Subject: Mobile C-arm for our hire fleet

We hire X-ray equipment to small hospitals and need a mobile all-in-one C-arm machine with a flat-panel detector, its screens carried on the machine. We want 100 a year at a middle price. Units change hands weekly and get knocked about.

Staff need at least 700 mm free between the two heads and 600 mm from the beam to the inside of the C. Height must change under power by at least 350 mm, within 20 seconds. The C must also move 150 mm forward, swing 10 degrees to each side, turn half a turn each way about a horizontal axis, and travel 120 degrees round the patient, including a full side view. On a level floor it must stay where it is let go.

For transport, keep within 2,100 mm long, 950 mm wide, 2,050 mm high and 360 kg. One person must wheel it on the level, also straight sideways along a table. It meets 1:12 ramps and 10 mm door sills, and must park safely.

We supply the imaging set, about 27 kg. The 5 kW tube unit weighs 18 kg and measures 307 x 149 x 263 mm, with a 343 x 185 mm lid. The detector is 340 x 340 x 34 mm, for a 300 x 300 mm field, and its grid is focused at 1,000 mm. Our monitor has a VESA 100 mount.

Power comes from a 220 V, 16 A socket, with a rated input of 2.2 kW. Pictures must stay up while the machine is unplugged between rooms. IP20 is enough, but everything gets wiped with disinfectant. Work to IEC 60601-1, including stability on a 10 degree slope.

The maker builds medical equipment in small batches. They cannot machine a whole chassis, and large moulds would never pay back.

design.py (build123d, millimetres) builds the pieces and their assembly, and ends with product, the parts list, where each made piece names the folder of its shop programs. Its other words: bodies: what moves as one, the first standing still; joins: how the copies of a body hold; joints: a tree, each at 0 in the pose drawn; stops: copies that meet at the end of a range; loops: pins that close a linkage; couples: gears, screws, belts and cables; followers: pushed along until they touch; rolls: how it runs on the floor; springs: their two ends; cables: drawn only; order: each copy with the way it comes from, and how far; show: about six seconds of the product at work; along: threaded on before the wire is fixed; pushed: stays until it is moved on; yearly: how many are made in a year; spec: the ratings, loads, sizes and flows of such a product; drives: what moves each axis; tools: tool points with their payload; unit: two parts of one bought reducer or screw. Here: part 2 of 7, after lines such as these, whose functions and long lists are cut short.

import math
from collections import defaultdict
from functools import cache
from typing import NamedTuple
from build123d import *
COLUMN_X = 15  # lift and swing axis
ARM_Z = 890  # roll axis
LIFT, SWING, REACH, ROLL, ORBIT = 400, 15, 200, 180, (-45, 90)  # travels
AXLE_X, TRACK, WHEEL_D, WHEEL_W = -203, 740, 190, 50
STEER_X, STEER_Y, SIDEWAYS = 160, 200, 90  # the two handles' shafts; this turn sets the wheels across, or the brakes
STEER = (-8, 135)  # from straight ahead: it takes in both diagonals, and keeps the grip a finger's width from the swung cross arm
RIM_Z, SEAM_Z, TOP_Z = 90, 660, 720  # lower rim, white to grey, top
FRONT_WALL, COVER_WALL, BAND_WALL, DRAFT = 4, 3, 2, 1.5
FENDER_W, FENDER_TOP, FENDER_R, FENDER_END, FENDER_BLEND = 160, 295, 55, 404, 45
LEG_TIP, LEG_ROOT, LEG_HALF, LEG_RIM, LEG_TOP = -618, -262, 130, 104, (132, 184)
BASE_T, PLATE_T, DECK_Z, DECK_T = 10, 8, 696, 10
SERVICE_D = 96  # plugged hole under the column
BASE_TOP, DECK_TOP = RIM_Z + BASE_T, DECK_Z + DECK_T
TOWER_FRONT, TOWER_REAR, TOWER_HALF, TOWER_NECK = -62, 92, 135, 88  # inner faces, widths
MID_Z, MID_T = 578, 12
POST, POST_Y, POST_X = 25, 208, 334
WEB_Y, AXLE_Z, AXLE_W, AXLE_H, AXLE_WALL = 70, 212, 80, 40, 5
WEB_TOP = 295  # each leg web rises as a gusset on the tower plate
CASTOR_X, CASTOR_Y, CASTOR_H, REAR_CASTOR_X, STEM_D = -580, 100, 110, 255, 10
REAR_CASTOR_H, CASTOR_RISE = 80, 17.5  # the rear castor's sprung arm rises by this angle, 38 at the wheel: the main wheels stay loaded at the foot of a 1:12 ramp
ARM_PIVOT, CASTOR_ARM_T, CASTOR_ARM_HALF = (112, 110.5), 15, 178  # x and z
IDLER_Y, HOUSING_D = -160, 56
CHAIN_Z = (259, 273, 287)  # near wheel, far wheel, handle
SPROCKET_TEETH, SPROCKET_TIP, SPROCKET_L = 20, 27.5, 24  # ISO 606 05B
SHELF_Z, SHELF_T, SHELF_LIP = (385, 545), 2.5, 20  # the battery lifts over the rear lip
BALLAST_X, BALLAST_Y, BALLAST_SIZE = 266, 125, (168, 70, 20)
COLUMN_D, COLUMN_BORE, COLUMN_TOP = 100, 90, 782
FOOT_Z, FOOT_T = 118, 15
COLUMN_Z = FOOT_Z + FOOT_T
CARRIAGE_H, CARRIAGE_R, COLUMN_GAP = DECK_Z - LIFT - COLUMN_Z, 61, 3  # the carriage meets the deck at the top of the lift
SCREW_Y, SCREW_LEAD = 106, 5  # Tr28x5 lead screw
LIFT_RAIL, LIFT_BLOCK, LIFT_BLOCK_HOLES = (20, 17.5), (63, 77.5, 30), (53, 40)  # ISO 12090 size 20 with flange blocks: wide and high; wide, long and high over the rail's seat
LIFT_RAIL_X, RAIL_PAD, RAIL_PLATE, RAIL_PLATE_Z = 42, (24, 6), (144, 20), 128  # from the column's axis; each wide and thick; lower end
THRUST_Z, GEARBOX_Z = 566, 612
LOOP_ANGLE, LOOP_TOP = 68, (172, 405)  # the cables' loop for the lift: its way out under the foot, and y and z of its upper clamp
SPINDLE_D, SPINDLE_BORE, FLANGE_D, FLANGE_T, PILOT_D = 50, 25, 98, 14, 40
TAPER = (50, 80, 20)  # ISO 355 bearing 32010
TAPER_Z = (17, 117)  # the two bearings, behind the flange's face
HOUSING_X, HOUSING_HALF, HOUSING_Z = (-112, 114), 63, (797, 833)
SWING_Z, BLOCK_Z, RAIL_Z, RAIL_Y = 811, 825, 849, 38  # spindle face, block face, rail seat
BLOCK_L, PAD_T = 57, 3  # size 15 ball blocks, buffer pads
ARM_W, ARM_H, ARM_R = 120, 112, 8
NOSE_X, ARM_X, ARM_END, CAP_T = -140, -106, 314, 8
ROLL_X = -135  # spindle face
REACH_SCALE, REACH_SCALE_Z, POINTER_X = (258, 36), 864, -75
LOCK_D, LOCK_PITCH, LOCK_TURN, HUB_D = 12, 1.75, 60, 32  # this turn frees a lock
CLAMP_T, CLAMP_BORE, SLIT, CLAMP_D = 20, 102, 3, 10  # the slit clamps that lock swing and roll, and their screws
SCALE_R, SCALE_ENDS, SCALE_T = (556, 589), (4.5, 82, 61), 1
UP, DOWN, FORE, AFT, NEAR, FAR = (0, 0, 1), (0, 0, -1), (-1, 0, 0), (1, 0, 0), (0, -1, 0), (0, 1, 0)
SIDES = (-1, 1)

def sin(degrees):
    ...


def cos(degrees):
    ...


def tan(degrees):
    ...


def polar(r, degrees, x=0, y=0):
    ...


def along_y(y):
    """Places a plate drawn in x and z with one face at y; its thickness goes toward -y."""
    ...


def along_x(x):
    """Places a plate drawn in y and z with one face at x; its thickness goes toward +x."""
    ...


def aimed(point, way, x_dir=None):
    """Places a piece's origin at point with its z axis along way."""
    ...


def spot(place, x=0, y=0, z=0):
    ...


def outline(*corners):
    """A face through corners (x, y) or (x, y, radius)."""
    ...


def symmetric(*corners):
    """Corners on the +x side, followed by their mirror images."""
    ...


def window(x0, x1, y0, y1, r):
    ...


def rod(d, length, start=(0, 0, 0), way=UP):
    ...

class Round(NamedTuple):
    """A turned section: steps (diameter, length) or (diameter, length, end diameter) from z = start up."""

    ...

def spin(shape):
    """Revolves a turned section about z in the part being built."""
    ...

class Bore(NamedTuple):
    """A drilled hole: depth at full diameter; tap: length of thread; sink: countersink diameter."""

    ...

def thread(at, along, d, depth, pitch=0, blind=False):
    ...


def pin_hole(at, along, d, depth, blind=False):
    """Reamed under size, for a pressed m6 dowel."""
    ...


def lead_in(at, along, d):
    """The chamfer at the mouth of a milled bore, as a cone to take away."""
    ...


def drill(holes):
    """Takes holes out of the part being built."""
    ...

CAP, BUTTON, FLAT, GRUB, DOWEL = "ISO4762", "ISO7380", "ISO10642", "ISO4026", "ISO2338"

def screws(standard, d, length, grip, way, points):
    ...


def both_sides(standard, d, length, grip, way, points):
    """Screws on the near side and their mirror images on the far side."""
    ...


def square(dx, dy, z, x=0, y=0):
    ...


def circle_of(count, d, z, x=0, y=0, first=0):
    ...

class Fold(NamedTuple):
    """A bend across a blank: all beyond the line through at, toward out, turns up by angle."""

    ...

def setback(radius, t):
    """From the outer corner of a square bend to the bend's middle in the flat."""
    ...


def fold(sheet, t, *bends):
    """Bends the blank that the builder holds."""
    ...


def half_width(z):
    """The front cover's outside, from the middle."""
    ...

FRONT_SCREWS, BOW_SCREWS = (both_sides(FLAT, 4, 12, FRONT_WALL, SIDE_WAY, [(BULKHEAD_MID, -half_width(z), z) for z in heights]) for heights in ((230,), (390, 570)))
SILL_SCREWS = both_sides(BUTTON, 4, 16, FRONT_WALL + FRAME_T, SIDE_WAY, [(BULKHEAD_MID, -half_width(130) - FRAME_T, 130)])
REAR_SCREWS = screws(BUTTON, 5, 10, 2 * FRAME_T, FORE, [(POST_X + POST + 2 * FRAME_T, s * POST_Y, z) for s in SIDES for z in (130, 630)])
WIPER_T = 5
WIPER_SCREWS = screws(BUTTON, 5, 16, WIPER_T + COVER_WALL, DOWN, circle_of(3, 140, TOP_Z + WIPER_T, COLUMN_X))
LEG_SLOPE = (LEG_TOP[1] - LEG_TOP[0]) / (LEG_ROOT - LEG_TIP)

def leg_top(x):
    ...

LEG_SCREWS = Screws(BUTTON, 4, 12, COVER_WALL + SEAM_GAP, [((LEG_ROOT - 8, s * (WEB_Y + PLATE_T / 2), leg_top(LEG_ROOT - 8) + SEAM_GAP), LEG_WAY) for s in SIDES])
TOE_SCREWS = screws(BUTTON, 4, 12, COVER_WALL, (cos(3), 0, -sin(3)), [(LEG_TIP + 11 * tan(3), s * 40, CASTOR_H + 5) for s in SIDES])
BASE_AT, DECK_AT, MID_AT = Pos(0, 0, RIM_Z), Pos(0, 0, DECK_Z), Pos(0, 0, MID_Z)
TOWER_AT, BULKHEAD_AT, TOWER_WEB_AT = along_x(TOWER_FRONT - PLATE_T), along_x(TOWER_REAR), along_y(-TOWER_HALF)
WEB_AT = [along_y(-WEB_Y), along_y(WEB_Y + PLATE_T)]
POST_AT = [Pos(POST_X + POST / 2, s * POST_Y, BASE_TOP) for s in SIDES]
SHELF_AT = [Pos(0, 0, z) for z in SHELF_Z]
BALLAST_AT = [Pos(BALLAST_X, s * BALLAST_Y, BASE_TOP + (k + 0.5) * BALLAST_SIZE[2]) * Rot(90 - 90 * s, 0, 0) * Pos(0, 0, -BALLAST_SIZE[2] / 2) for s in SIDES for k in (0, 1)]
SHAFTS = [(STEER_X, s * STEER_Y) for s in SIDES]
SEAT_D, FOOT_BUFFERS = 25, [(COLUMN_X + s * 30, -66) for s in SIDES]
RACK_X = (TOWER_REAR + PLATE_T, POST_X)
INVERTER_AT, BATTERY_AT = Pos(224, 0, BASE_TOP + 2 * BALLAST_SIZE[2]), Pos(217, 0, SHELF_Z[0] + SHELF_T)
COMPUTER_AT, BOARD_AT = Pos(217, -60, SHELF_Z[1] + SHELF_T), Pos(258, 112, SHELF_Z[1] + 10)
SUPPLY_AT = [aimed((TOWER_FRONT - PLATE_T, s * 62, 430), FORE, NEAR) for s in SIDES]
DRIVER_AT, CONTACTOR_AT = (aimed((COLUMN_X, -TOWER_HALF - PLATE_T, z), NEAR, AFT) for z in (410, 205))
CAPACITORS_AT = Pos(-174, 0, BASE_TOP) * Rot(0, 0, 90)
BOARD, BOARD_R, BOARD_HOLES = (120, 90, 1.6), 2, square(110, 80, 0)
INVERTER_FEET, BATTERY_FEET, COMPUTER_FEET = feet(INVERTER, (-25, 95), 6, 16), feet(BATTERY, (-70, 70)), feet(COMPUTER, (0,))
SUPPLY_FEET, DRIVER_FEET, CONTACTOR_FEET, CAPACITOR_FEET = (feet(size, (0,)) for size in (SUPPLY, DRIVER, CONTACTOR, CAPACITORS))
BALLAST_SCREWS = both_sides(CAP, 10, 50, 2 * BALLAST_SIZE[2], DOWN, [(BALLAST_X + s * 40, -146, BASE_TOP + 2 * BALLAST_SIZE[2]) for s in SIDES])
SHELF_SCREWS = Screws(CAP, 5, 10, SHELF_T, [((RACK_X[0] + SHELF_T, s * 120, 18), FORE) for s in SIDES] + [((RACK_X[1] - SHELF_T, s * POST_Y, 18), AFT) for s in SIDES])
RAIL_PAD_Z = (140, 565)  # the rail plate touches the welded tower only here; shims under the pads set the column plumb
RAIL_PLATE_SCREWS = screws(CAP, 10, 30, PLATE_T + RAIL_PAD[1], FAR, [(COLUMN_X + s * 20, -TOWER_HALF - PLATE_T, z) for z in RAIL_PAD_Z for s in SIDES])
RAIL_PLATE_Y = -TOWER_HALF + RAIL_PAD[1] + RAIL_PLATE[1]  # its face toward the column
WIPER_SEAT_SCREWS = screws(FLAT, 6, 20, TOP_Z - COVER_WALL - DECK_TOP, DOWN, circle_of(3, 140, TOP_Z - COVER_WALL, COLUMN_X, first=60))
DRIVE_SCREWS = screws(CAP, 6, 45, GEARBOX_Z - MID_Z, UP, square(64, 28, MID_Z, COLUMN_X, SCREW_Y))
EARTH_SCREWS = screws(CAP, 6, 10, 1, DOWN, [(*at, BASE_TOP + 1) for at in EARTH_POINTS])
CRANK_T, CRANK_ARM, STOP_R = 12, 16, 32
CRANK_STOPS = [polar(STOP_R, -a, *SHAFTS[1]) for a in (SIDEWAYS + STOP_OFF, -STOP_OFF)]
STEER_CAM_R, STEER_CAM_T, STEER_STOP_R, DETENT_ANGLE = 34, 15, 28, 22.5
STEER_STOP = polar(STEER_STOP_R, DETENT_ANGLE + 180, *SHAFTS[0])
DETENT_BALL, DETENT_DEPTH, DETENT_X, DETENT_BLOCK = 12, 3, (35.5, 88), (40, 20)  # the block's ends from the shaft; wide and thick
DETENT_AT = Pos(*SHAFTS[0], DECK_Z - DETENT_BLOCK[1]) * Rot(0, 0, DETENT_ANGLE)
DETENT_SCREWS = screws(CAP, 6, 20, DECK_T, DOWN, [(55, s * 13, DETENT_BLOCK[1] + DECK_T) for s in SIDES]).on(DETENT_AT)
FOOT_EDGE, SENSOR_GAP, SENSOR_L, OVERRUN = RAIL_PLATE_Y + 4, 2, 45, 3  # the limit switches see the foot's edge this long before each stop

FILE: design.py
SENSOR_Y, SENSOR_Z = FOOT_EDGE - SENSOR_GAP, (FOOT_Z + OVERRUN, COLUMN_Z + LIFT - OVERRUN)
CRANK_PIN, BRAKE_LINK, BRAKE_LINK_T, BRAKE_Y = 24, 70, 5, STEER_Y + 10  # the crank pin ends 12 degrees past dead centre
LUG_X, LUG_T, LUG_HALF = 60, 12, 18
LUG_SCREWS = screws(CAP, 6, 20, DECK_T, DOWN, [(LUG_X + LUG_T / 2, BRAKE_Y + s * 10, DECK_TOP) for s in SIDES])
BRAKE_TAIL = (STEER_X - math.sqrt(BRAKE_LINK**2 - (BRAKE_Y - STEER_Y + CRANK_PIN) ** 2), BRAKE_Y)
REST_AT = [(325, s * 120) for s in SIDES]  # rubber rests under the top cover
SPRING_ARM, SPRING_Y, PIVOT_LUG_T, PIVOT_LUG_TOP = 43, 157, 10, 121  # the rear castor's springs, from its arm's pivot; the lugs that carry that pivot
PIVOT_LUG_Y = CASTOR_ARM_HALF + 0.3
PIVOT_LUG_SCREWS = both_sides(CAP, 5, 30, PIVOT_LUG_TOP - BASE_TOP, DOWN, [(ARM_PIVOT[0] + x, -PIVOT_LUG_Y - PIVOT_LUG_T / 2, PIVOT_LUG_TOP) for x in (11, 22)])
SPRING_POST_SCREWS = both_sides(CAP, 10, 35, BASE_T, UP, [(ARM_PIVOT[0] + SPRING_ARM, -SPRING_Y, RIM_Z)])  # long enough to draw the springs down
TAB_W, TAB_H, TAB_Y, TAB_PLAY = 30, 6, 70, 0.2  # tower plate and bulkhead stand in slots of base plate and deck
LANES = {"harness": (12, -5.5), "mast": (8, 6), "earth": (4, 13), "lamp": (3, -14)}  # diameter of each cable in the loop, and its place across a clamp
CABLE_CLAMP, FOOT_CLAMP_R = (20, 54, 15), 62
CABLE_CLAMP_SCREWS = screws(CAP, 4, 16, 9, DOWN, [(0, s * 21, 9) for s in SIDES])
TOP_CLAMP_AT = aimed((TOWER_REAR, *LOOP_TOP), FORE, DOWN)
FOOT_CLAMP_AT = aimed((*polar(FOOT_CLAMP_R, LOOP_ANGLE, COLUMN_X), FOOT_Z), DOWN, (*polar(1, LOOP_ANGLE), 0))

BASE_HOLES = [*BALLAST_SCREWS.tapped(BASE_AT, BASE_T), *CAPACITOR_FEET.on(CAPACITORS_AT).tapped(BASE_AT, BASE_T), *EARTH_SCREWS.tapped(BASE_AT, BASE_T), *SPRING_POST_SCREWS.clear(BASE_AT),
              *PIVOT_LUG_SCREWS.tapped(BASE_AT, BASE_T), *[thread((*at, BASE_T), DOWN, 6, BASE_T) for at in FOOT_BUFFERS],
              *[Bore((*at, BASE_T), DOWN, SEAT_D, BASE_T, kind="reamed") for at in SHAFTS]]


def tabs():
    return [window(s * TAB_Y - TAB_W / 2, s * TAB_Y + TAB_W / 2, z, z + TAB_H, 0) for s in SIDES for z in (BASE_TOP - TAB_H, DECK_Z)]


def tab_slots():
    half = TAB_W / 2 + TAB_PLAY
    return [window(x - TAB_PLAY, x + PLATE_T + TAB_PLAY, s * TAB_Y - half, s * TAB_Y + half, 0) for s in SIDES for x in (TOWER_FRONT - PLATE_T, TOWER_REAR)]


@cache
def base_blank():
    with BuildSketch() as blank:
        add(outline(*[(x, s * y, *r) for s in SIDES for x, y, *r in [(-265, 170, 20), (-190, 244, 20), (POST_X + POST, 244, 10)][::-s]]))
        with Locations((COLUMN_X, 0)):
            Circle(SERVICE_D / 2, mode=Mode.SUBTRACT)  # the column's screws are reached from below
        add([window(175, 347, -86, 86, 40), window(116, 200, -20, 20, 5)], mode=Mode.SUBTRACT)  # the rear castor and its arm rise through it
        add(tab_slots(), mode=Mode.SUBTRACT)
    return blank.face()


def plate(blank, t, holes=()):
    with BuildPart() as cut:
        extrude(blank, t)
        drill(holes)
    return cut.part


def make_base_plate():
    return plate(base_blank(), BASE_T, BASE_HOLES)


DECK_HOLES = [*WIPER_SEAT_SCREWS.tapped(DECK_AT, DECK_T), *LUG_SCREWS.clear(DECK_AT), *DETENT_SCREWS.clear(DECK_AT), *[Bore((*at, DECK_T), DOWN, SEAT_D, DECK_T, kind="reamed") for at in SHAFTS],
              *[pin_hole((*at, DECK_T), DOWN, 8, DECK_T) for at in (STEER_STOP, *CRANK_STOPS)], *[thread((*at, DECK_T), DOWN, 6, DECK_T) for at in REST_AT]]


@cache
def deck_blank():
    with BuildSketch() as blank:
        add(outline(*[(x, s * y, *r) for s in SIDES for x, y, *r in [(TOWER_FRONT - 14, 92, 6), (TOWER_REAR, 92, 20), (115, 228, 20), (POST_X + POST - 1, 228, 16)][::-s]]))
        with Locations((COLUMN_X, 0)):
            Circle(COLUMN_D / 2 + COLUMN_GAP, mode=Mode.SUBTRACT)
        add([window(135, 300, -150, 150, 25), *tab_slots()], mode=Mode.SUBTRACT)
        add(window(LUG_X - 6, 145, BRAKE_Y - LUG_HALF, BRAKE_Y + LUG_HALF, 6))
        with Locations((BRAKE_TAIL[0] + 8, BRAKE_Y)):
            SlotCenterToCenter(22, 8.5, mode=Mode.SUBTRACT)  # guides the brake link's tail
    return blank.face()


def make_deck():
    return plate(deck_blank(), DECK_T, DECK_HOLES)


def tower_corners(low, high):
    return symmetric((low, BASE_TOP), (high, MID_Z + MID_T), (TOWER_NECK, MID_Z + MID_T, 10), (TOWER_NECK, DECK_Z))


TOWER_HOLES = SUPPLY_FEET.on(*SUPPLY_AT).tapped(TOWER_AT, PLATE_T)


@cache
def tower_blank():
    with BuildSketch() as blank:
        add([outline(*tower_corners(TOWER_HALF, TOWER_HALF)), *tabs()])
        for half, z0, z1 in ((40, 160, 280), (90, 340, 520)):  # the lower window lies between the leg webs
            add(window(-half, half, z0, z1, 25), mode=Mode.SUBTRACT)
    return blank.face()


def make_tower_plate():
    return plate(tower_blank(), PLATE_T, TOWER_HOLES)


BULKHEAD_HOLES = [*[hole for its in (FRONT_SCREWS, BOW_SCREWS, SILL_SCREWS) for hole in its.tapped(BULKHEAD_AT)],
                  *SHELF_SCREWS.only(0, 1).on(*SHELF_AT).tapped(BULKHEAD_AT, PLATE_T), *CABLE_CLAMP_SCREWS.on(TOP_CLAMP_AT).tapped(BULKHEAD_AT, PLATE_T)]


@cache
def bulkhead_blank():
    with BuildSketch() as blank:
        add([outline(*tower_corners(*[half_width(z) - FRONT_WALL for z in (BASE_TOP, MID_Z + MID_T)])), *tabs()])
        for z0, z1 in ((125, 360), (425, 525)):
            add(window(-85, 85, z0, z1, 25), mode=Mode.SUBTRACT)
        for s in SIDES:
            for z0, z1, out in ((150, 212, 222), (250, 360, 230), (425, 525, 215)):
                add(window(*sorted((s * 148, s * out)), z0, z1, 15), mode=Mode.SUBTRACT)
    return blank.face()


def make_bulkhead():
    return plate(bulkhead_blank(), PLATE_T, BULKHEAD_HOLES)


TOWER_WEB_HOLES = [*DRIVER_FEET.on(DRIVER_AT).tapped(TOWER_WEB_AT, PLATE_T), *CONTACTOR_FEET.on(CONTACTOR_AT).tapped(TOWER_WEB_AT, PLATE_T),
                   *RAIL_PLATE_SCREWS.clear(TOWER_WEB_AT, depth=PLATE_T), *[thread((COLUMN_X, z, PLATE_T), DOWN, 12, PLATE_T, 1) for z in SENSOR_Z]]


def tower_web_blank():
    return window(TOWER_FRONT - 4, TOWER_REAR, BASE_TOP, MID_Z + MID_T - 4, 0)


def make_tower_web():
    return plate(tower_web_blank(), PLATE_T, TOWER_WEB_HOLES)


MID_HOLES = DRIVE_SCREWS.clear(MID_AT, depth=MID_T)


@cache
def mid_blank():
    """Carries the lift's drive on the far side of the carriage; the screw's thrust housing slides into the open slot."""
    with BuildSketch() as blank:
        add(window(TOWER_FRONT, TOWER_REAR, 20, 150, 0))
        with Locations((COLUMN_X, 0)):
            Circle(CARRIAGE_R + COLUMN_GAP, mode=Mode.SUBTRACT)
        with Locations((COLUMN_X, SCREW_Y + 40)):
            SlotCenterToCenter(80, 50.4, rotation=90, mode=Mode.SUBTRACT)
    return blank.face()


def make_mid_plate():
    return plate(mid_blank(), MID_T, MID_HOLES)


POST_HOLES = REAR_SCREWS.only(0, 1).tapped(POST_AT[0]) + SHELF_SCREWS.only(2).on(*SHELF_AT).tapped(POST_AT[0])


def make_post():
    with BuildPart() as post:
        with BuildSketch():
            Rectangle(POST, POST)
        extrude(amount=DECK_Z - BASE_TOP)
        drill(POST_HOLES)
    return post.part


TOE_X, TOE_T = (LEG_TIP + 3.9, -540), 10
WEB_HOLES = LEG_SCREWS.only(0).tapped(WEB_AT[0])


def leg_web_blank():
    under = [(x, leg_top(x) - COVER_WALL * math.hypot(1, LEG_SLOPE)) for x in (LEG_TIP + 15, LEG_ROOT + 6)]
    gusset = [(AXLE_X + 65, AXLE_Z, 30), (TOWER_FRONT - 2 * PLATE_T, WEB_TOP), (TOWER_FRONT - PLATE_T, WEB_TOP)]
    return outline((under[0][0], CASTOR_H + TOE_T), *under, (LEG_ROOT + 12, AXLE_Z), *gusset, (TOWER_FRONT - PLATE_T, BASE_TOP),
                   (-275, BASE_TOP), (-300, LEG_RIM + 4), (TOE_X[1], LEG_RIM + 4), (TOE_X[1], CASTOR_H + TOE_T))


def make_leg_web():
    return plate(leg_web_blank(), PLATE_T, WEB_HOLES)


TOE_AT = Pos(0, 0, CASTOR_H)
TOE_HOLES = [thread((CASTOR_X, s * CASTOR_Y, TOE_T), DOWN, STEM_D, TOE_T) for s in SIDES] + TOE_SCREWS.tapped(TOE_AT)


def toe_blank():
    return outline((TOE_X[0], -122, 22), (TOE_X[1], -122, 5), (TOE_X[1], 122, 5), (TOE_X[0], 122, 22))


def make_toe_plate():
    return plate(toe_blank(), TOE_T, TOE_HOLES)


AXLE_HALF, PIVOTS_Y = FENDER_END - 2, (-TRACK / 2, TRACK / 2, IDLER_Y)
AXLE_AT = Pos(AXLE_X, 0, AXLE_Z + AXLE_H / 2) * Rot(0, 0, 90)


PIVOT_SEAT = HOUSING_D - 0.05  # a press fit
CASING_D, CLIP_OFF, CLIP_T = 4, 9, 2  # the brake cables; a P-clip's screw from its cable, and its grip
CLIP_SCREW = screws(CAP, 4, 8, CLIP_T, DOWN, [(0, CLIP_OFF, CLIP_T)])
CASING_AXIS, BEAM_CLIP_Y, BEAM_CLIP_SLANT = CASING_D / 2 + 1, 220, 30  # over the clip's seat; on the beam, each cable points down and outward
BEAM_CLIP_AT = [aimed((AXLE_X + AXLE_W / 2, s * BEAM_CLIP_Y, AXLE_Z + AXLE_H / 2), AFT, (0, s * sin(BEAM_CLIP_SLANT), -cos(BEAM_CLIP_SLANT))) for s in SIDES]
AXLE_HOLES = CLIP_SCREW.on(*BEAM_CLIP_AT).tapped(AXLE_AT, AXLE_WALL)


def make_axle_beam():
    with BuildPart() as beam:
        with BuildSketch(Plane.YZ):
            RectangleRounded(AXLE_W, AXLE_H, 1.5 * AXLE_WALL)
            RectangleRounded(AXLE_W - 2 * AXLE_WALL, AXLE_H - 2 * AXLE_WALL, 0.5 * AXLE_WALL, mode=Mode.SUBTRACT)
        extrude(amount=AXLE_HALF, both=True)
        with Locations(*[(y, 0) for y in PIVOTS_Y]):
            Hole(PIVOT_SEAT / 2)
        add([lead_in((y, 0, -AXLE_H / 2), UP, PIVOT_SEAT) for y in PIVOTS_Y], mode=Mode.SUBTRACT)
        drill(AXLE_HOLES)
    return beam.part


BALLAST_HOLES = BALLAST_SCREWS.only(2, 3).clear(BALLAST_AT[3], depth=BALLAST_SIZE[2]) + INVERTER_FEET.only(2, 3).on(INVERTER_AT).tapped(BALLAST_AT[3], BALLAST_SIZE[2])


@cache
def ballast_blank():
    with BuildSketch() as blank:
        RectangleRounded(*BALLAST_SIZE[:2], 10)
    return blank.face()


def make_ballast():
    """Two on each side carry the inverter over the rear castor's arm."""
    return plate(ballast_blank(), BALLAST_SIZE[2], BALLAST_HOLES)


SHELF_BENDS = [Fold((x - s * setback(SHELF_T, SHELF_T), 0), (s, 0), 90, SHELF_T) for x, s in zip(RACK_X, SIDES)]
CLINCH_D, SHELF_NUTS = 5.4, [[(p.X, p.Y) for p, _ in its.seats] for its in (BATTERY_FEET.on(BATTERY_AT), COMPUTER_FEET.on(COMPUTER_AT))]  # self-clinching nuts M4
SHELF_HOLES = [*SHELF_SCREWS.clear(), *[Bore((*at, SHELF_T), DOWN, CLINCH_D, SHELF_T) for places in SHELF_NUTS for at in places],
               *[Bore((*tuple(spot(BOARD_AT, x, y))[:2], SHELF_T), DOWN, 4.2, SHELF_T) for x, y, _ in BOARD_HOLES]]


@cache
def shelf_blank():
    with BuildSketch() as blank:
        add(window(RACK_X[0] - SHELF_LIP, RACK_X[1] + SHELF_LIP, -226, 226, 4))
        with Locations(*SHAFTS):
            Circle(13, mode=Mode.SUBTRACT)
        with Locations(*[(265, s * 195) for s in SIDES]):
            RectangleRounded(80, 40, 15, mode=Mode.SUBTRACT)  # cables and air
    return blank.face()


def make_shelf():
    with BuildPart() as shelf:
        extrude(shelf_blank(), SHELF_T)
        fold(shelf, SHELF_T, *SHELF_BENDS)
        drill(SHELF_HOLES)
    return shelf.part


# ================================================================ wheels and steering
def turned(shape, holes=()):
    with BuildPart() as piece:
        spin(shape)
        drill(holes)
    return piece.part


CROWN_Z, FORK_W, FORK_IN, WHEEL_BEARING = 194, 64, 27, (20, 42, 12)  # bearing 6004
PIVOT_Z = (AXLE_Z - 5, AXLE_Z + AXLE_H + 2)
FORK_AT = [Pos(AXLE_X, y, 0) for y in PIVOTS_Y[:2]]
PIN_Z = PIVOT_Z[1] + SPROCKET_L / 2
BEARING_SEAT = (WHEEL_BEARING[1] - 0.02, WHEEL_BEARING[2])  # N7
PIVOT_TAPER, CROWN_T, TRIPLE_L, PIVOT_THREAD_L = (25, 47, 15), 10, 38, 12  # ISO 355 bearing 32005
PIVOT_CUP_SEAT, SPACER_L = (PIVOT_TAPER[1] - 0.03, PIVOT_TAPER[2]), PIVOT_Z[1] - PIVOT_Z[0] - 2 * PIVOT_TAPER[2]  # P7
PIVOT_HOUSING = Round([(64, 5), (HOUSING_D + 0.04, AXLE_H + 2)], [PIVOT_CUP_SEAT, (40, SPACER_L), PIVOT_CUP_SEAT], PIVOT_Z[0])
BEARING_SPACER = Round([(30, SPACER_L)], [(PIVOT_TAPER[0] + 0.2, SPACER_L)], PIVOT_Z[0] + PIVOT_TAPER[2], 0.3)  # sets the bearings' play


def pivot_steps(sprocket_l):
    """Shoulder, bearing seat, and the end for sprocket and locknut."""
    return [(32, PIVOT_Z[0] - CROWN_Z - CROWN_T), (PIVOT_TAPER[0], PIVOT_Z[1] - PIVOT_Z[0] - 0.5), (20, 0.5 + sprocket_l + PIVOT_THREAD_L)]


FORK_SPINDLE = Round([(PIVOT_TAPER[0] - 0.1, CROWN_T - 2), *pivot_steps(SPROCKET_L)], start=CROWN_Z + 2)
IDLER_SHAFT = Round(pivot_steps(TRIPLE_L), start=CROWN_Z + CROWN_T)
FORK_THREAD, IDLER_THREAD = ((20, 1, PIVOT_Z[1] + length + PIVOT_THREAD_L, PIVOT_Z[1] + length - 2) for length in (SPROCKET_L, TRIPLE_L))


def cross_hole(z, d, across, way=AFT):
    return pin_hole(Vector(0, 0, z) - Vector(way) * (across / 2), way, d, across)


SPINDLE_PIN_HOLE = [cross_hole(PIN_Z, 5, 20)]


def make_pivot_housing():
    return turned(PIVOT_HOUSING)


def make_bearing_spacer():
    return turned(BEARING_SPACER)


def make_fork_spindle():
    return turned(FORK_SPINDLE, SPINDLE_PIN_HOLE)


def make_idler_shaft():
    return turned(IDLER_SHAFT, SPINDLE_PIN_HOLE)


EAR_ANGLE, EAR_R, EAR_W = -35, 87, 12  # each crown has an ear, which points at the machine's middle about halfway through the steering's range
CASING_R, CASING_SLANT = 52.5, 45  # the brake cable rises from the wheel beside the ear, and its clip points it down again
EAR_CLIP_AT = Rot(0, 0, EAR_ANGLE) * aimed((EAR_R, CASING_AXIS, CROWN_T / 2), NEAR, (cos(CASING_SLANT), 0, -sin(CASING_SLANT))) * Pos(0, -CLIP_OFF, 0)
CROWN_AT = [at * Pos(0, 0, CROWN_Z) * Rot(0, 0, turn) for at, turn in zip(FORK_AT, (180, 0))]
CROWN_HOLES = [Bore((0, 0, CROWN_T), DOWN, PIVOT_TAPER[0], CROWN_T), *CLIP_SCREW.on(EAR_CLIP_AT).tapped(wall=EAR_W)]
ANCHOR_R = 42  # a screw through each leg takes the brake's torque
FORK_LEG_HOLES = [Bore((0, WHEEL_D / 2, PLATE_T), DOWN, 20, PLATE_T, kind="reamed"), thread((0, WHEEL_D / 2 + ANCHOR_R, PLATE_T), DOWN, 8, PLATE_T)]


@cache
def crown_blank():
    with BuildSketch() as blank:
        add(window(-FORK_W / 2 - 6, FORK_W / 2 + 6, -FORK_IN - PLATE_T - 6, FORK_IN + PLATE_T + 6, 6))
        add(Rot(0, 0, EAR_ANGLE) * window(0, EAR_R + 6, CASING_AXIS, CASING_AXIS + EAR_W, 1))
    return blank.face()


def fork_leg_blank():
    return outline(*symmetric((24, WHEEL_D / 2 - 22, 20), (FORK_W / 2, CROWN_Z)))


def make_fork_crown():
    return plate(crown_blank(), CROWN_T, CROWN_HOLES)


def make_fork_leg():
    return plate(fork_leg_blank(), PLATE_T, FORK_LEG_HOLES)


AXLE_L = 2 * (FORK_IN + PLATE_T)
WHEEL_AXLE = Round([(19.96, AXLE_L)], start=-AXLE_L / 2)
HUB_SCREWS = both_sides(CAP, 6, 16, 3.5, FAR, [(0, -AXLE_L / 2 - 3.5, WHEEL_D / 2)])
ANCHOR_SCREWS = both_sides(CAP, 8, 16, 0, FAR, [(0, -AXLE_L / 2, WHEEL_D / 2 + ANCHOR_R)])
WHEEL_AT = aimed((0, 0, WHEEL_D / 2), NEAR, AFT)
WHEEL_AXLE_HOLES = HUB_SCREWS.tapped(WHEEL_AT)
DISC_D, DISC_RIM, DISC_H, DISC_WALL, PUSHER_TIP = 180, 11.5, 23, 2.5, (110, -52)
DISC_BOSS = (AXLE_L - WHEEL_W) / 2 - 1
DISC_AT = [aimed((0, s * (WHEEL_W / 2 + 1), WHEEL_D / 2), (0, s, 0), (-s, 0, 0)) for s in SIDES]


def make_wheel_axle():
    return turned(WHEEL_AXLE, WHEEL_AXLE_HOLES)


def dish(inset):
    """The wheel disc's dome on its drafted rim, as a solid."""
    r = DISC_D / 2 - inset
    shoulder = (r - DISC_RIM * tan(3), DISC_RIM - 0.7 * inset)
    with BuildPart() as form:
        with BuildSketch(Plane.XZ):
            with BuildLine():
                Polyline(shoulder, (r, 0), (0, 0), (0, DISC_H - inset), (16, DISC_H - inset))
                TangentArc((16, DISC_H - inset), shoulder, tangent=(1, 0))
            make_face()
        revolve(axis=Axis.Z)
    return form.part


def hub_recess(wall=0):
    z = DISC_BOSS + HUB_SCREWS.grip * (not wall)
    return Solid.make_cone(10.5 + wall, 11 + wall, DISC_H - z - wall / 2, Plane.XY.offset(z))


def make_wheel_disc():
    """A dished cover with a cable pusher each way; the fork's leg keys it."""
    with BuildPart() as disc:
        add(dish(0))
        with BuildSketch():
            for s in SIDES:
                add(outline((s * 86, -14), (s * PUSHER_TIP[0], PUSHER_TIP[1] - 6, 4), (s * 55, -66)))
        extrude(amount=3, taper=3)
        add(dish(DISC_WALL), mode=Mode.SUBTRACT)
        add(hub_recess(DISC_WALL))
        add(hub_recess(), mode=Mode.SUBTRACT)
        levels = (DISC_BOSS + HUB_SCREWS.grip, DISC_H - DISC_WALL)
        fillet([e for e in disc.edges().filter_by(GeomType.CIRCLE) if e.radius < 15 and any(abs(e.center().Z - z) < 0.01 for z in levels)], 1)
        with BuildSketch(Plane.XZ.offset(-70)):
            for x0, x1 in ((-FORK_W / 2 - 0.3, FORK_W / 2 + 0.3), (-48, -38), (38, 48)):
                add(outline((x0 - 0.4, -1), (x1 + 0.4, -1), (x1, DISC_BOSS + 0.3), (x0, DISC_BOSS + 0.3)))
        extrude(amount=-30, mode=Mode.SUBTRACT)
        drill(HUB_SCREWS.only(0).clear(DISC_AT[0]))
    return disc.part


REAR_CASTOR_AT = Pos(REAR_CASTOR_X, 0, 0)
CASTOR_ARM_X, TONGUE_T, ARM_PIN = (ARM_PIVOT[0] - 9, ARM_PIVOT[0] + 66), 25, (8, 24)
CASTOR_ARM_AT, TONGUE_AT = Pos(0, 0, ARM_PIVOT[1] - CASTOR_ARM_T / 2), along_y(TONGUE_T / 2)
CASTOR_DROP = math.degrees(math.asin((CASTOR_ARM_AT.position.Z - BASE_TOP) / (CASTOR_ARM_X[1] - ARM_PIVOT[0])))  # until the arm's rear edge lies on the base plate
ARM_PINS = both_sides(DOWEL, *ARM_PIN, ARM_PIN[1] - PIVOT_LUG_T, FAR, [(ARM_PIVOT[0], -CASTOR_ARM_HALF, ARM_PIVOT[1])])
CASTOR_ARM_HOLES = ARM_PINS.pressed(CASTOR_ARM_AT)
TONGUE_HOLES = [thread((REAR_CASTOR_X, REAR_CASTOR_H, TONGUE_T / 2), FAR, STEM_D, 14)]
PIVOT_LUG_AT = [along_y(-PIVOT_LUG_Y), along_y(PIVOT_LUG_Y + PIVOT_LUG_T)]
PIVOT_LUG_HOLES = [Bore((*ARM_PIVOT, PIVOT_LUG_T), DOWN, ARM_PIN[0] + 0.1, PIVOT_LUG_T), *PIVOT_LUG_SCREWS.near().clear(PIVOT_LUG_AT[0])]
CASTOR_SPRING = dict(wire=6, outer=40, active_coils=8, free_length=110, fitted_length=88)  # the two give 540 N at the castor on a level floor, and 800 N risen
SPRING_SEATS = [Pos(ARM_PIVOT[0] + SPRING_ARM, s * SPRING_Y, ARM_PIVOT[1] + CASTOR_ARM_T / 2) for s in SIDES]
STALK_D, SHOULDER_D, SPRING_TOP = 16, 22, SPRING_SEATS[0].position.Z + CASTOR_SPRING["fitted_length"]
SHOULDER_Z = round(ARM_PIVOT[1] + CASTOR_ARM_T / 2 / cos(CASTOR_RISE) + (SPRING_ARM + SHOULDER_D / 2 - 0.5) * tan(CASTOR_RISE), 1)
SPRING_POST = Round([(STALK_D, SHOULDER_Z - BASE_TOP), (SHOULDER_D, SPRING_TOP - SHOULDER_Z), (42, 6)], start=BASE_TOP)
SPRING_POST_AT = [Pos(at.position.X, at.position.Y, 0) for at in SPRING_SEATS]
SPRING_POST_HOLES = SPRING_POST_SCREWS.only(0).tapped(SPRING_POST_AT[0])


@cache
def castor_arm_blank():
    with BuildSketch() as blank:
        add(window(*CASTOR_ARM_X, -CASTOR_ARM_HALF, CASTOR_ARM_HALF, 2))
        with Locations(*[(ARM_PIVOT[0] + SPRING_ARM + 2, s * SPRING_Y) for s in SIDES]):
            SlotCenterToCenter(6, STALK_D + 1, mode=Mode.SUBTRACT)
    return blank.face()


def make_castor_arm():
    """Swings on two pins, so that a sill cannot bind it; a spring at each end presses it down"""
    return plate(castor_arm_blank(), CASTOR_ARM_T, CASTOR_ARM_HOLES)


def tongue_blank():
    under, tip = CASTOR_ARM_AT.position.Z, REAR_CASTOR_X + 13
    return outline((125, under), (125, under - 8, 3), (REAR_CASTOR_X - 70, REAR_CASTOR_H, 20), (tip, REAR_CASTOR_H, 1), (tip, REAR_CASTOR_H + 11, 3), (CASTOR_ARM_X[1] + 8, under))


def make_castor_tongue():
    """Welded under the arm; the castor's stem screws into its tip"""
    return plate(tongue_blank(), TONGUE_T, TONGUE_HOLES)


def pivot_lug_blank():
    return window(ARM_PIVOT[0] - 9, ARM_PIVOT[0] + 28, BASE_TOP, PIVOT_LUG_TOP, 1)


def make_pivot_lug():
    return plate(pivot_lug_blank(), PIVOT_LUG_T, PIVOT_LUG_HOLES)

def make_spring_post():
    """Its head holds a spring down, and its shoulder ends the arm's rise"""
    return turned(SPRING_POST, SPRING_POST_HOLES)


def coil_spring(wire, outer, fitted_length, **more):
    return turned(Round([(outer, fitted_length)], [(outer - 2 * wire, fitted_length)], edge=0))


def make_castor_spring():
    return coil_spring(**CASTOR_SPRING)


HANDLE_Z, HANDLE_W, HANDLE_SOCKET = TOP_Z + 1.6, 32, 24
HANDLE_OUTLINE = [(-51, -3), (17, -3), (152, 131, 10), (196, 106, 100), (232, 54, 8), (252, 66, 8), (212, 124, 120), (148, 171, 20)]  # x, z from its foot
SHAFT_Z = (RIM_Z, HANDLE_Z + HANDLE_SOCKET - 1)
SHAFT_PINS = [CHAIN_Z[2] - 5 + SPROCKET_L / 2, DECK_Z - CRANK_T / 2, HANDLE_Z + 11]  # sprocket, crank, handle
HANDLE_SHAFT = Round([(19.9, SHAFT_Z[1] - SHAFT_Z[0])], start=SHAFT_Z[0], edge=0.3)  # 0.06 of play in the pressed bushes
SHAFT_HOLES = [cross_hole(z, 5, 20, way) for z, way in zip(SHAFT_PINS, (AFT, AFT, FAR))]
HANDLE_HOLES = [Bore((0, 0, 0), FAR, 20, HANDLE_SOCKET, kind="flat"), pin_hole((0, SHAFT_PINS[2] - HANDLE_Z, HANDLE_W / 2), DOWN, 5, HANDLE_W)]
SHAFT_BUSH = Round([(SEAT_D + 0.04, DECK_T), (36, TOP_Z - COVER_WALL - DECK_TOP), (28, COVER_WALL + 1)], [(20, DECK_T + TOP_Z + 1 - DECK_TOP)])


@cache
def handle_casting():
    with BuildPart() as casting:
        extrude(outline(*HANDLE_OUTLINE), HANDLE_W / 2, taper=DRAFT)
        fillet([e for e in casting.faces().sort_by(Axis.Z)[-1].edges() if e.center().Y > 0], 6)
        mirror(about=Plane.XY)
    return casting.part


def make_handle():
    """The near one steers, the far one sets the wheel brakes."""
    with BuildPart() as handle:
        add(handle_casting())
        split(bisect_by=Plane.XZ, keep=Keep.BOTTOM)
        drill(HANDLE_HOLES)
    return handle.part


def make_handle_shaft():
    return turned(HANDLE_SHAFT, SHAFT_HOLES)


def make_shaft_bush():
    return turned(SHAFT_BUSH)


CRANK_HOLES = [Bore((0, 0, CRANK_T), DOWN, 20, CRANK_T, kind="reamed"), pin_hole((0, 19, CRANK_T / 2), NEAR, 5, 38), thread((CRANK_PIN, 0, CRANK_T), DOWN, 6, CRANK_T)]


@cache
def crank_blank():
    with BuildSketch() as blank:
        Circle(19)
        add(window(0, 46, -CRANK_ARM / 2, CRANK_ARM / 2, 5))
    return blank.face()


SHOULDER_L, LUG_H = 6, 30  # ISO 7379 shoulder screw
BRAKE_PIN = Vector(STEER_X, STEER_Y - CRANK_PIN, DECK_Z - CRANK_T - SHOULDER_L)
BRAKE_LINK_AT = aimed(BRAKE_PIN, UP, BRAKE_PIN - Vector(*BRAKE_TAIL, BRAKE_PIN.Z))
BRAKE_LINK_HOLES = [Bore((0, 0, BRAKE_LINK_T), DOWN, 8, BRAKE_LINK_T, kind="reamed"), pin_hole((-BRAKE_LINK, 0, BRAKE_LINK_T), DOWN, 8, BRAKE_LINK_T)]
WIRES_Z = [BRAKE_PIN.Z + BRAKE_LINK_T / 2 + s * 7 for s in SIDES]
LUG_AT = along_x(LUG_X)
LUG_HOLES = [thread((BRAKE_Y, z, LUG_T), DOWN, 6, LUG_T) for z in WIRES_Z] + LUG_SCREWS.tapped(LUG_AT)


def brake_link_blank():
    return outline((9, 9, 8), (-11, 9, 8), (-11, -15.5, 10), (-37, -15.5, 10), (-37, 9, 8), (-BRAKE_LINK - 9, 9, 8), (-BRAKE_LINK - 9, -9, 8), (-60, -9, 10), (-44, -30, 20), (9, -30, 25))


def make_brake_link():
    """Pulls both brake cables 16 mm. It hooks round the shaft, so that their pull holds the crank past centre on its stop"""
    return plate(brake_link_blank(), BRAKE_LINK_T, BRAKE_LINK_HOLES)


def lug_blank():
    return window(BRAKE_Y - LUG_HALF, BRAKE_Y + LUG_HALF, DECK_Z - LUG_H, DECK_Z, 1)


def make_cable_lug():
    """Takes the adjusters of the two brake cables"""
    return plate(lug_blank(), LUG_T, LUG_HOLES)


def make_crank():
    """Meets a stop pin at each end of the brake handle's turn, and carries the brake link"""
    return plate(crank_blank(), CRANK_T, CRANK_HOLES)


STEER_CAM_AT, STEER_HUB_R = Pos(*SHAFTS[0], DECK_Z - STEER_CAM_T), 23
STEER_CAM_HOLES = [Bore((0, 0, STEER_CAM_T), DOWN, 20, STEER_CAM_T, kind="reamed"), pin_hole((STEER_CAM_R, 0, SHAFT_PINS[1] - STEER_CAM_AT.position.Z), FORE, 5, STEER_CAM_R + 19, blind=True)]
BALL_R = STEER_CAM_R + DETENT_BALL / 2 - DETENT_DEPTH  # the ball's centre in a notch
DETENT_AXIS = DETENT_AT * aimed((0, 0, DETENT_BLOCK[1] / 2), AFT)
DETENT_PLUG = screws(CAP, 12, 16, 0, FORE, [(DETENT_X[1], 0, DETENT_BLOCK[1] / 2)])
DETENT_SEATS = (BALL_R + 4.6, DETENT_X[1] - DETENT_PLUG.length)  # the spring's ends, on the ball and on the screw
DETENT_SPRING = dict(wire=2, outer=11.8, active_coils=9, free_length=38.5, fitted_length=DETENT_SEATS[1] - DETENT_SEATS[0])  # 150 N in a notch
DETENT_HOLES = [Bore((DETENT_X[0], 0, DETENT_BLOCK[1] / 2), AFT, DETENT_BALL + 0.2, DETENT_SEATS[1] - DETENT_X[0], kind="blind"), *DETENT_PLUG.tapped(wall=DETENT_PLUG.length), *DETENT_SCREWS.tapped(DETENT_AT)]


def stop_notch(turn, pin, r0, r1, corner):
    """The room in which a radial pin, pointing along x, turns by turn each way."""
    half = [(r * cos(turn) - pin / 2 * sin(turn), r * sin(turn) + pin / 2 * cos(turn)) for r in (r0, r1)]
    return outline(half[0], (*half[1], corner), (half[1][0], -half[1][1], corner), (half[0][0], -half[0][1]))


@cache
def steering_cam_blank():
    apex = BALL_R - DETENT_BALL / 2 / sin(45)
    with BuildSketch() as blank:
        Circle(STEER_CAM_R)
        add(Rot(0, 0, DETENT_ANGLE + 180 + sum(STEER) / 2) * stop_notch((STEER[1] - STEER[0]) / 2, 8, 20, 200, 1), mode=Mode.SUBTRACT)
        Circle(STEER_HUB_R)
        fillet([v for v in blank.vertices() if abs(math.hypot(v.X, v.Y) - STEER_HUB_R) < 0.01], 1)
        add([Rot(0, 0, DETENT_ANGLE + a) * outline((apex, 0, 1), (apex + 10, -10), (apex + 10, 10)) for a in (0, SIDEWAYS)], mode=Mode.SUBTRACT)
    return blank.face()


def make_steering_cam():
    """A sprung ball catches it straight ahead and across, with 8 N m or 35 N at the grip; a pin in its cut-out ends the turn"""
    return plate(steering_cam_blank(), STEER_CAM_T, STEER_CAM_HOLES)


def detent_blank():
    return window(*DETENT_X, -DETENT_BLOCK[0] / 2, DETENT_BLOCK[0] / 2, 3)


def make_detent_block():
    return plate(detent_blank(), DETENT_BLOCK[1], DETENT_HOLES)


def make_detent_spring():
    return coil_spring(**DETENT_SPRING)


# ================================================================ lift but for the column and its wiper
COLUMN_AT = Pos(COLUMN_X, 0, 0)
SWING_AT, ROLL_AT = Pos(COLUMN_X, 0, SWING_Z) * Rot(180, 0, 0), aimed((ROLL_X, 0, ARM_Z), AFT, UP)
CARTRIDGE_SCREW_Z = 45
COLUMN_SCREWS = both_sides(FLAT, 6, 16, 5, FAR, [(COLUMN_X, -COLUMN_D / 2, SWING_Z - CARTRIDGE_SCREW_Z)])
FOOT_SCREWS = screws(CAP, 8, 30, FOOT_T, UP, circle_of(4, 74, FOOT_Z, COLUMN_X, first=LOOP_ANGLE - 45))
NUT_FLANGE = 12
NUT_SCREWS = screws(CAP, 6, 25, NUT_FLANGE, DOWN, square(54, 24, COLUMN_Z + NUT_FLANGE, COLUMN_X, SCREW_Y))
BOND_SCREW = screws(CAP, 6, 10, 1, DOWN, [(0, 0, 1)])  # through an earth lug, onto bare metal
BOND_AT = {"column": aimed((COLUMN_X + 48, -10, FOOT_Z), DOWN, FORE), "housing": Pos(COLUMN_X - 60, 0, BLOCK_Z)}
FOOT_AT, SCREW_AT = Pos(COLUMN_X, 0, FOOT_Z), Pos(COLUMN_X, SCREW_Y, 0)
COLUMN_HOLES = COLUMN_SCREWS.clear(COLUMN_AT)
COLUMN_PLAY = 0.1
COLUMN_PLUG = Round([(59.8, 5), (COLUMN_BORE - 0.2, 22)], [(50, 27)], COLUMN_Z - 5)
PLUG_HOLES = FOOT_SCREWS.tapped(COLUMN_AT, 22)
WIPER_SEAT = Round([(158, WIPER_SEAT_SCREWS.grip)], [(110, WIPER_SEAT_SCREWS.grip)], DECK_TOP)
WIPER_SEAT_HOLES = WIPER_SEAT_SCREWS.clear(COLUMN_AT) + WIPER_SCREWS.tapped(COLUMN_AT, WIPER_SEAT_SCREWS.grip)
WIPER = Round([(156, WIPER_T)], [(COLUMN_D + 0.6, WIPER_T)], TOP_Z, 1)
WIPER_HOLES = [h._replace(d=7.5) for h in WIPER_SCREWS.clear(COLUMN_AT, depth=WIPER_T)]  # wide, so that it is centred on the column before its screws are tightened
THRUST_HOUSING = Round([(50, MID_Z + MID_T - THRUST_Z), (84, GEARBOX_Z - MID_Z - MID_T)], [BEARING_SEAT, (28, 8), (35.5, 10), (44, GEARBOX_Z - THRUST_Z - 30)], THRUST_Z)
THRUST_HOLES = DRIVE_SCREWS.clear(SCREW_AT, start=MID_T)
RAIL_GROOVE, FLANGE_GRIP, CARRIAGE_RIB = 2, 10, 6  # the rails' seats in their plate; a block's flange; the rib between the blocks
LIFT_RAIL_Y, LIFT_RAIL_L = RAIL_PLATE_Y - RAIL_GROOVE, DECK_Z - RAIL_PLATE_Z
CARRIAGE_Y, CARRIAGE_HALF = LIFT_RAIL_Y + LIFT_BLOCK[2], LIFT_RAIL_X + LIFT_BLOCK[0] / 2
RAIL_PLATE_AT, RAIL_PAD_AT = (aimed((COLUMN_X, y, z), FAR, FORE) for y, z in ((RAIL_PLATE_Y, RAIL_PLATE_Z + LIFT_RAIL_L / 2), (-TOWER_HALF, 0)))
LIFT_RAIL_AT = [RAIL_PLATE_AT * Pos(s * LIFT_RAIL_X, 0, -RAIL_GROOVE) for s in SIDES]
LIFT_BLOCK_AT = [aimed((COLUMN_X + s * LIFT_RAIL_X, LIFT_RAIL_Y, z), FAR, FORE) for z in (COLUMN_Z + LIFT_BLOCK[1] / 2 + 1, COLUMN_Z + CARRIAGE_H - LIFT_BLOCK[1] / 2 - 1) for s in SIDES]
LIFT_RAIL_SCREWS = screws(CAP, 5, 20, 9, DOWN, [(0, 60 * (k + 0.5), 9) for k in range(-5, 5)])
LIFT_BLOCK_SCREWS = screws(CAP, 5, 20, FLANGE_GRIP, UP, square(*LIFT_BLOCK_HOLES, LIFT_BLOCK[2] - FLANGE_GRIP))
CARRIAGE_SCREWS = screws(CAP, 10, 35, FOOT_T, UP, [(COLUMN_X + s * 52, -52, FOOT_Z) for s in SIDES])
CARRIAGE_AT = Pos(COLUMN_X, 0, COLUMN_Z)
CARRIAGE_HOLES = LIFT_BLOCK_SCREWS.on(*LIFT_BLOCK_AT).tapped(CARRIAGE_AT) + CARRIAGE_SCREWS.tapped(CARRIAGE_AT)
RAIL_PLATE_HOLES = [*LIFT_RAIL_SCREWS.on(*LIFT_RAIL_AT).tapped(RAIL_PLATE_AT, RAIL_PLATE[1] - RAIL_GROOVE), *[h._replace(at=(*tuple(h.at)[:2], 0), along=DOWN) for h in RAIL_PLATE_SCREWS.tapped(RAIL_PLATE_AT, RAIL_PLATE[1])],
                    Bore((0, SENSOR_Z[1] - RAIL_PLATE_AT.position.Z, 0), DOWN, 16, RAIL_PLATE[1])]
RAIL_PAD_HOLES = RAIL_PLATE_SCREWS.only(0, 1).clear(RAIL_PAD_AT * Pos(0, RAIL_PAD_Z[0]), start=PLATE_T)
FOOT_HOLES = [*FOOT_SCREWS.clear(FOOT_AT), *CARRIAGE_SCREWS.clear(FOOT_AT),
              *[hole for its in (NUT_SCREWS, CABLE_CLAMP_SCREWS.on(FOOT_CLAMP_AT), BOND_SCREW.on(BOND_AT["column"])) for hole in its.tapped(FOOT_AT, FOOT_T)]]


def make_column():
    return turned(Round([(COLUMN_D - COLUMN_PLAY, COLUMN_TOP - COLUMN_Z)], [(COLUMN_BORE, COLUMN_TOP - COLUMN_Z)], COLUMN_Z, 0.3), COLUMN_HOLES)


def make_column_plug():
    return turned(COLUMN_PLUG, PLUG_HOLES)


def make_wiper_seat():
    return turned(WIPER_SEAT, WIPER_SEAT_HOLES)


def make_wiper():
    return turned(WIPER, WIPER_HOLES)


def make_thrust_housing():
    return turned(THRUST_HOUSING, THRUST_HOLES)


def rail_plate_blank():
    return window(-RAIL_PLATE[0] / 2, RAIL_PLATE[0] / 2, -LIFT_RAIL_L / 2, LIFT_RAIL_L / 2, 2)


def lift_rail_seats():
    half = LIFT_RAIL[0] / 2 + 0.02
    return [window(s * LIFT_RAIL_X - half, s * LIFT_RAIL_X + half, -LIFT_RAIL_L / 2 - 12, LIFT_RAIL_L / 2 + 12, 8) for s in SIDES]


def make_rail_plate():
    """Both rails lie in grooves that are milled in one set-up, so nothing of the guide is machined on the welded chassis."""
    with BuildPart() as bed:
        extrude(rail_plate_blank(), RAIL_PLATE[1], dir=DOWN)
        for seat in lift_rail_seats():
            extrude(seat, RAIL_GROOVE, dir=DOWN, mode=Mode.SUBTRACT)
        drill(RAIL_PLATE_HOLES)
    return bed.part


def rail_pad_blank():
    return window(-RAIL_PLATE[0] / 2, RAIL_PLATE[0] / 2, -RAIL_PAD[0] / 2, RAIL_PAD[0] / 2, 2)


def make_rail_pad():
    return plate(rail_pad_blank(), RAIL_PAD[1], RAIL_PAD_HOLES)


@cache
def carriage_outline():
    x, y = polar(CARRIAGE_R, 10)
    knee, face = y - (CARRIAGE_HALF - x) / tan(10), CARRIAGE_Y - CARRIAGE_RIB
    with BuildSketch() as plan:
        with BuildLine():
            ThreePointArc((x, y), (0, CARRIAGE_R), (-x, y))
            FilletPolyline((-x, y), (-CARRIAGE_HALF, knee), (-CARRIAGE_HALF, face), (CARRIAGE_HALF, face), (CARRIAGE_HALF, knee), (x, y), radius=2)
        make_face()
    return plan.face()


def block_seats():
    """In x and z."""
    return [window(*sorted((s * (LIFT_RAIL_X - LIFT_BLOCK[0] / 2), s * (CARRIAGE_HALF + 12))), -12, CARRIAGE_H + 12, 10) for s in SIDES]


def make_carriage():
    """Holds the column on four ball blocks, which lie against its rib. The 1000 N m of full reach load each with 6 kN, a fifth of its static rating."""
    with BuildPart() as carriage:
        extrude(carriage_outline(), CARRIAGE_H, dir=UP)
        add([rod(COLUMN_D, CARRIAGE_H), lead_in((0, 0, CARRIAGE_H), DOWN, COLUMN_D)], mode=Mode.SUBTRACT)
        for seat in block_seats():
            extrude(along_y(CARRIAGE_Y) * seat, CARRIAGE_RIB, dir=NEAR, mode=Mode.SUBTRACT)
        drill(CARRIAGE_HOLES)
    return carriage.part


def make_cable_clamp():
    """Squeezes the four cables on the foot or the bulkhead, at the ends of their loop."""
    length, width, height = CABLE_CLAMP
    with BuildPart() as clamp:
        extrude(window(-length / 2, length / 2, -width / 2, width / 2, 3), height)
        for d, y in LANES.values():
            extrude(Plane.YZ * window(y - d / 2, y + d / 2, -d, d - 0.3, d / 2 - 0.1), length, both=True, mode=Mode.SUBTRACT)
        drill(CABLE_CLAMP_SCREWS.clear(sunk=height - CABLE_CLAMP_SCREWS.grip))
    return clamp.part


@cache
def foot_blank():
    with BuildSketch() as blank:
        add(outline(*symmetric((20, FOOT_EDGE, 5), (20, CARRIAGE_Y, 5), (66, CARRIAGE_Y, 10), (58, 50, 30), (40, SCREW_Y + 30, 8))))
        Circle(30, mode=Mode.SUBTRACT)
        with Locations((0, SCREW_Y + 40)):
            SlotCenterToCenter(80, 40.4, rotation=90, mode=Mode.SUBTRACT)
    return blank.face()


def make_foot():
    """Carries the column and its carriage under the nut."""
    return plate(foot_blank(), FOOT_T, FOOT_HOLES)


# ================================================================ swing, reach and roll
SPINDLE_SCREWS = screws(CAP, 8, 20, 5.5, DOWN, circle_of(6, 76, 5.5))  # in the spindle's coordinates
NUT_Z = TAPER_Z[1] + TAPER[2]
THREAD_L, TAIL_D, RING_T, RING_PLAY = 16, 45, 20, 0.4
RING_Z = NUT_Z + THREAD_L + RING_PLAY
SPINDLE_PIN, SWING_PIN, SWING_PINS = 10, 8, (152, 208)  # stop pins, and the angles of the swing's two
CLIP_GROOVE = (42.5, 1.85)  # DIN 471, 45 mm
SPINDLE = Round([(PILOT_D - 0.05, 4), (FLANGE_D, FLANGE_T), (60, TAPER_Z[0] - FLANGE_T), (SPINDLE_D, NUT_Z - TAPER_Z[0] + THREAD_L), (TAIL_D, RING_T + 2 * RING_PLAY), CLIP_GROOVE, (TAIL_D, 6.75)],
                [(SPINDLE_BORE, RING_Z + RING_T + 13)], -4, 0.7)
SPINDLE_THREAD = (SPINDLE_D, 1.5, NUT_Z + THREAD_L, NUT_Z - 1)  # M50x1.5 for the locknut
SPINDLE_HOLES = [h._replace(d=15) if h.kind == "flat" else h for h in SPINDLE_SCREWS.clear(sunk=FLANGE_T - SPINDLE_SCREWS.grip)]  # DIN 974 counterbores
SPINDLE_HOLES += [pin_hole((TAIL_D / 2, 0, RING_Z + RING_T / 2), FORE, SPINDLE_PIN, 11.5)]
COLLAR_Z, COLLAR_T, CUP_SEAT = FLANGE_T + 1, 14, TAPER[1] - 0.04  # P7
CARTRIDGE = Round([(FLANGE_D, COLLAR_T), (COLUMN_BORE - 0.1, NUT_Z - COLLAR_Z - COLLAR_T)], [(CUP_SEAT, 22), (70, TAPER_Z[1] - TAPER_Z[0] - TAPER[2]), (CUP_SEAT, TAPER[2])], COLLAR_Z, 0.7)
CARTRIDGE_HOLES = COLUMN_SCREWS.tapped(SWING_AT, 10) + [pin_hole((*polar(FLANGE_D / 2, a), COLLAR_Z + COLLAR_T / 2), (*polar(-1, a), 0), SWING_PIN, 10) for a in SWING_PINS]


def make_spindle():
    """Hollow for the harness; one for the swing and one for the roll"""
    return turned(SPINDLE, SPINDLE_HOLES)


def make_cartridge():
    """Holds a spindle's two tapered roller bearings"""
    return turned(CARTRIDGE, CARTRIDGE_HOLES)


RAIL_X = (ARM_X + PAD_T, ARM_END - PAD_T)
BLOCKS = [(x, s * RAIL_Y) for s in SIDES for x in (RAIL_X[0] + BLOCK_L / 2, RAIL_X[1] - REACH - BLOCK_L / 2)]
BLOCK_SCREWS = screws(CAP, 4, 25, 20, UP, [p for x, y in BLOCKS for p in square(26, 26, BLOCK_Z - 20, x, y)])
RAIL_PITCH, RAIL_W, BLOCK_W, RAIL_SHOULDER = 30, 15, 34, 2  # two or more screws hold each block at any reach
RAIL_SCREWS = screws(CAP, 4, 16, 7.2, UP, [(sum(RAIL_X) / 2 + RAIL_PITCH * (k + 0.5), s * RAIL_Y, RAIL_Z - 7.2) for s in SIDES for k in range(-7, 7)])  # class 12.9
LOCK_PLATE_T = 20
LOCK_PLATE_SCREWS = screws(FLAT, 6, 35, LOCK_PLATE_T, NEAR, [(COLUMN_X + x, HOUSING_HALF + LOCK_PLATE_T, BLOCK_Z - 6) for x in (-19, 0, 19)])
CLAMP_AT = {"swing lock": Pos(COLUMN_X, 0, HOUSING_Z[0] - CLAMP_T), "roll lock": aimed((NOSE_X, 0, ARM_Z), AFT, DOWN)}  # x points along the slit, y to the far side
JAW_R, JAW_Y, JAW_Z = 72, 30, 9.5  # a clamp's screw: its place, and the faces under its head and its nut
JAW_ROOT, JAW_FILLET = ARM_H / 2, 6  # where a jaw leaves its clamp; the fillet runs out at the disc springs' rim
DISC_SPRING, DISC_COUNT = (20, 10.2, 0.5), {"swing lock": 6, "roll lock": 8}  # under that head, and pressed flat while it is locked: the swing's in series, the roll's as four pairs in series
REACH_LOCK_Z, LOCK_STOP_R, LOCK_STOP_Y = 893, 22, (50, 74)
LOCKS = {"reach lock": aimed((COLUMN_X, ARM_W / 2 + SCALE_T, REACH_LOCK_Z), FAR, AFT),
         **{name: aimed(spot(at, JAW_R, JAW_Y + DISC_COUNT[name] * DISC_SPRING[2], JAW_Z), FAR, (cos(LOCK_TURN), 0, sin(LOCK_TURN))) for name, at in CLAMP_AT.items()}}  # opened, a lever lies level


def lock_stop(name, face):
    """The pin over a clamp's screw, in a face at this y."""
    x, _, z = LOCKS[name].position
    return screws(DOWEL, 6, LOCK_STOP_Y[1] - LOCK_STOP_Y[0], face - LOCK_STOP_Y[0], NEAR, [(x, face, z + LOCK_STOP_R)])


LOCK_STOPS = {"swing lock": lock_stop("swing lock", HOUSING_HALF), "roll lock": lock_stop("roll lock", ARM_W / 2)}
SWING_CLAMP_SCREWS = screws(FLAT, 8, 35, CLAMP_T, UP, [(x, y, HOUSING_Z[0] - CLAMP_T) for x, y in (*BLOCKS[::2], (HOUSING_X[0] + 15, 0))])
SWING_DOWELS = screws(DOWEL, 8, 30, 14, UP, [(HOUSING_X[0] + 12, s * RAIL_Y, HOUSING_Z[0]) for s in SIDES])
HOUSING_AT = Pos(COLUMN_X, 0, HOUSING_Z[0])
HOUSING_H, RECESS_D, CHANNEL_Y = HOUSING_Z[1] - HOUSING_Z[0], 102, (-RAIL_Y - BLOCK_W / 2 - 1, RAIL_Y + BLOCK_W / 2)  # the far blocks lie against the channel's wall
POINTERS = [Bore((POINTER_X - COLUMN_X, s * HOUSING_HALF, HOUSING_H - 5), (0, -s, 0), 3, 1, kind="blind") for s in SIDES]  # the reach is read over these dots
TROUGH_X, TROUGH_HALF, TROUGH_T, TROUGH_WALL, TROUGH_H = (50, 170), 20.7, 3, 1.8, 8.5  # between the ball blocks, and under the arm's cap at full reach
TROUGH_SCREWS = screws(FLAT, 4, 12, TROUGH_T, DOWN, [(x, 0, BLOCK_Z + TROUGH_T) for x in (74, 102)])
HOUSING_HOLES = [*TROUGH_SCREWS.tapped(HOUSING_AT), *BLOCK_SCREWS.clear(HOUSING_AT, sunk=BLOCK_Z - BLOCK_SCREWS.grip - HOUSING_Z[0]), *SPINDLE_SCREWS.on(SWING_AT).tapped(HOUSING_AT, BLOCK_Z - SWING_Z), *LOCK_PLATE_SCREWS.tapped(HOUSING_AT),
                 *SWING_CLAMP_SCREWS.tapped(HOUSING_AT), *SWING_DOWELS.pressed(HOUSING_AT), *LOCK_STOPS["swing lock"].pressed(HOUSING_AT), *BOND_SCREW.on(BOND_AT["housing"]).tapped(HOUSING_AT), *POINTERS]
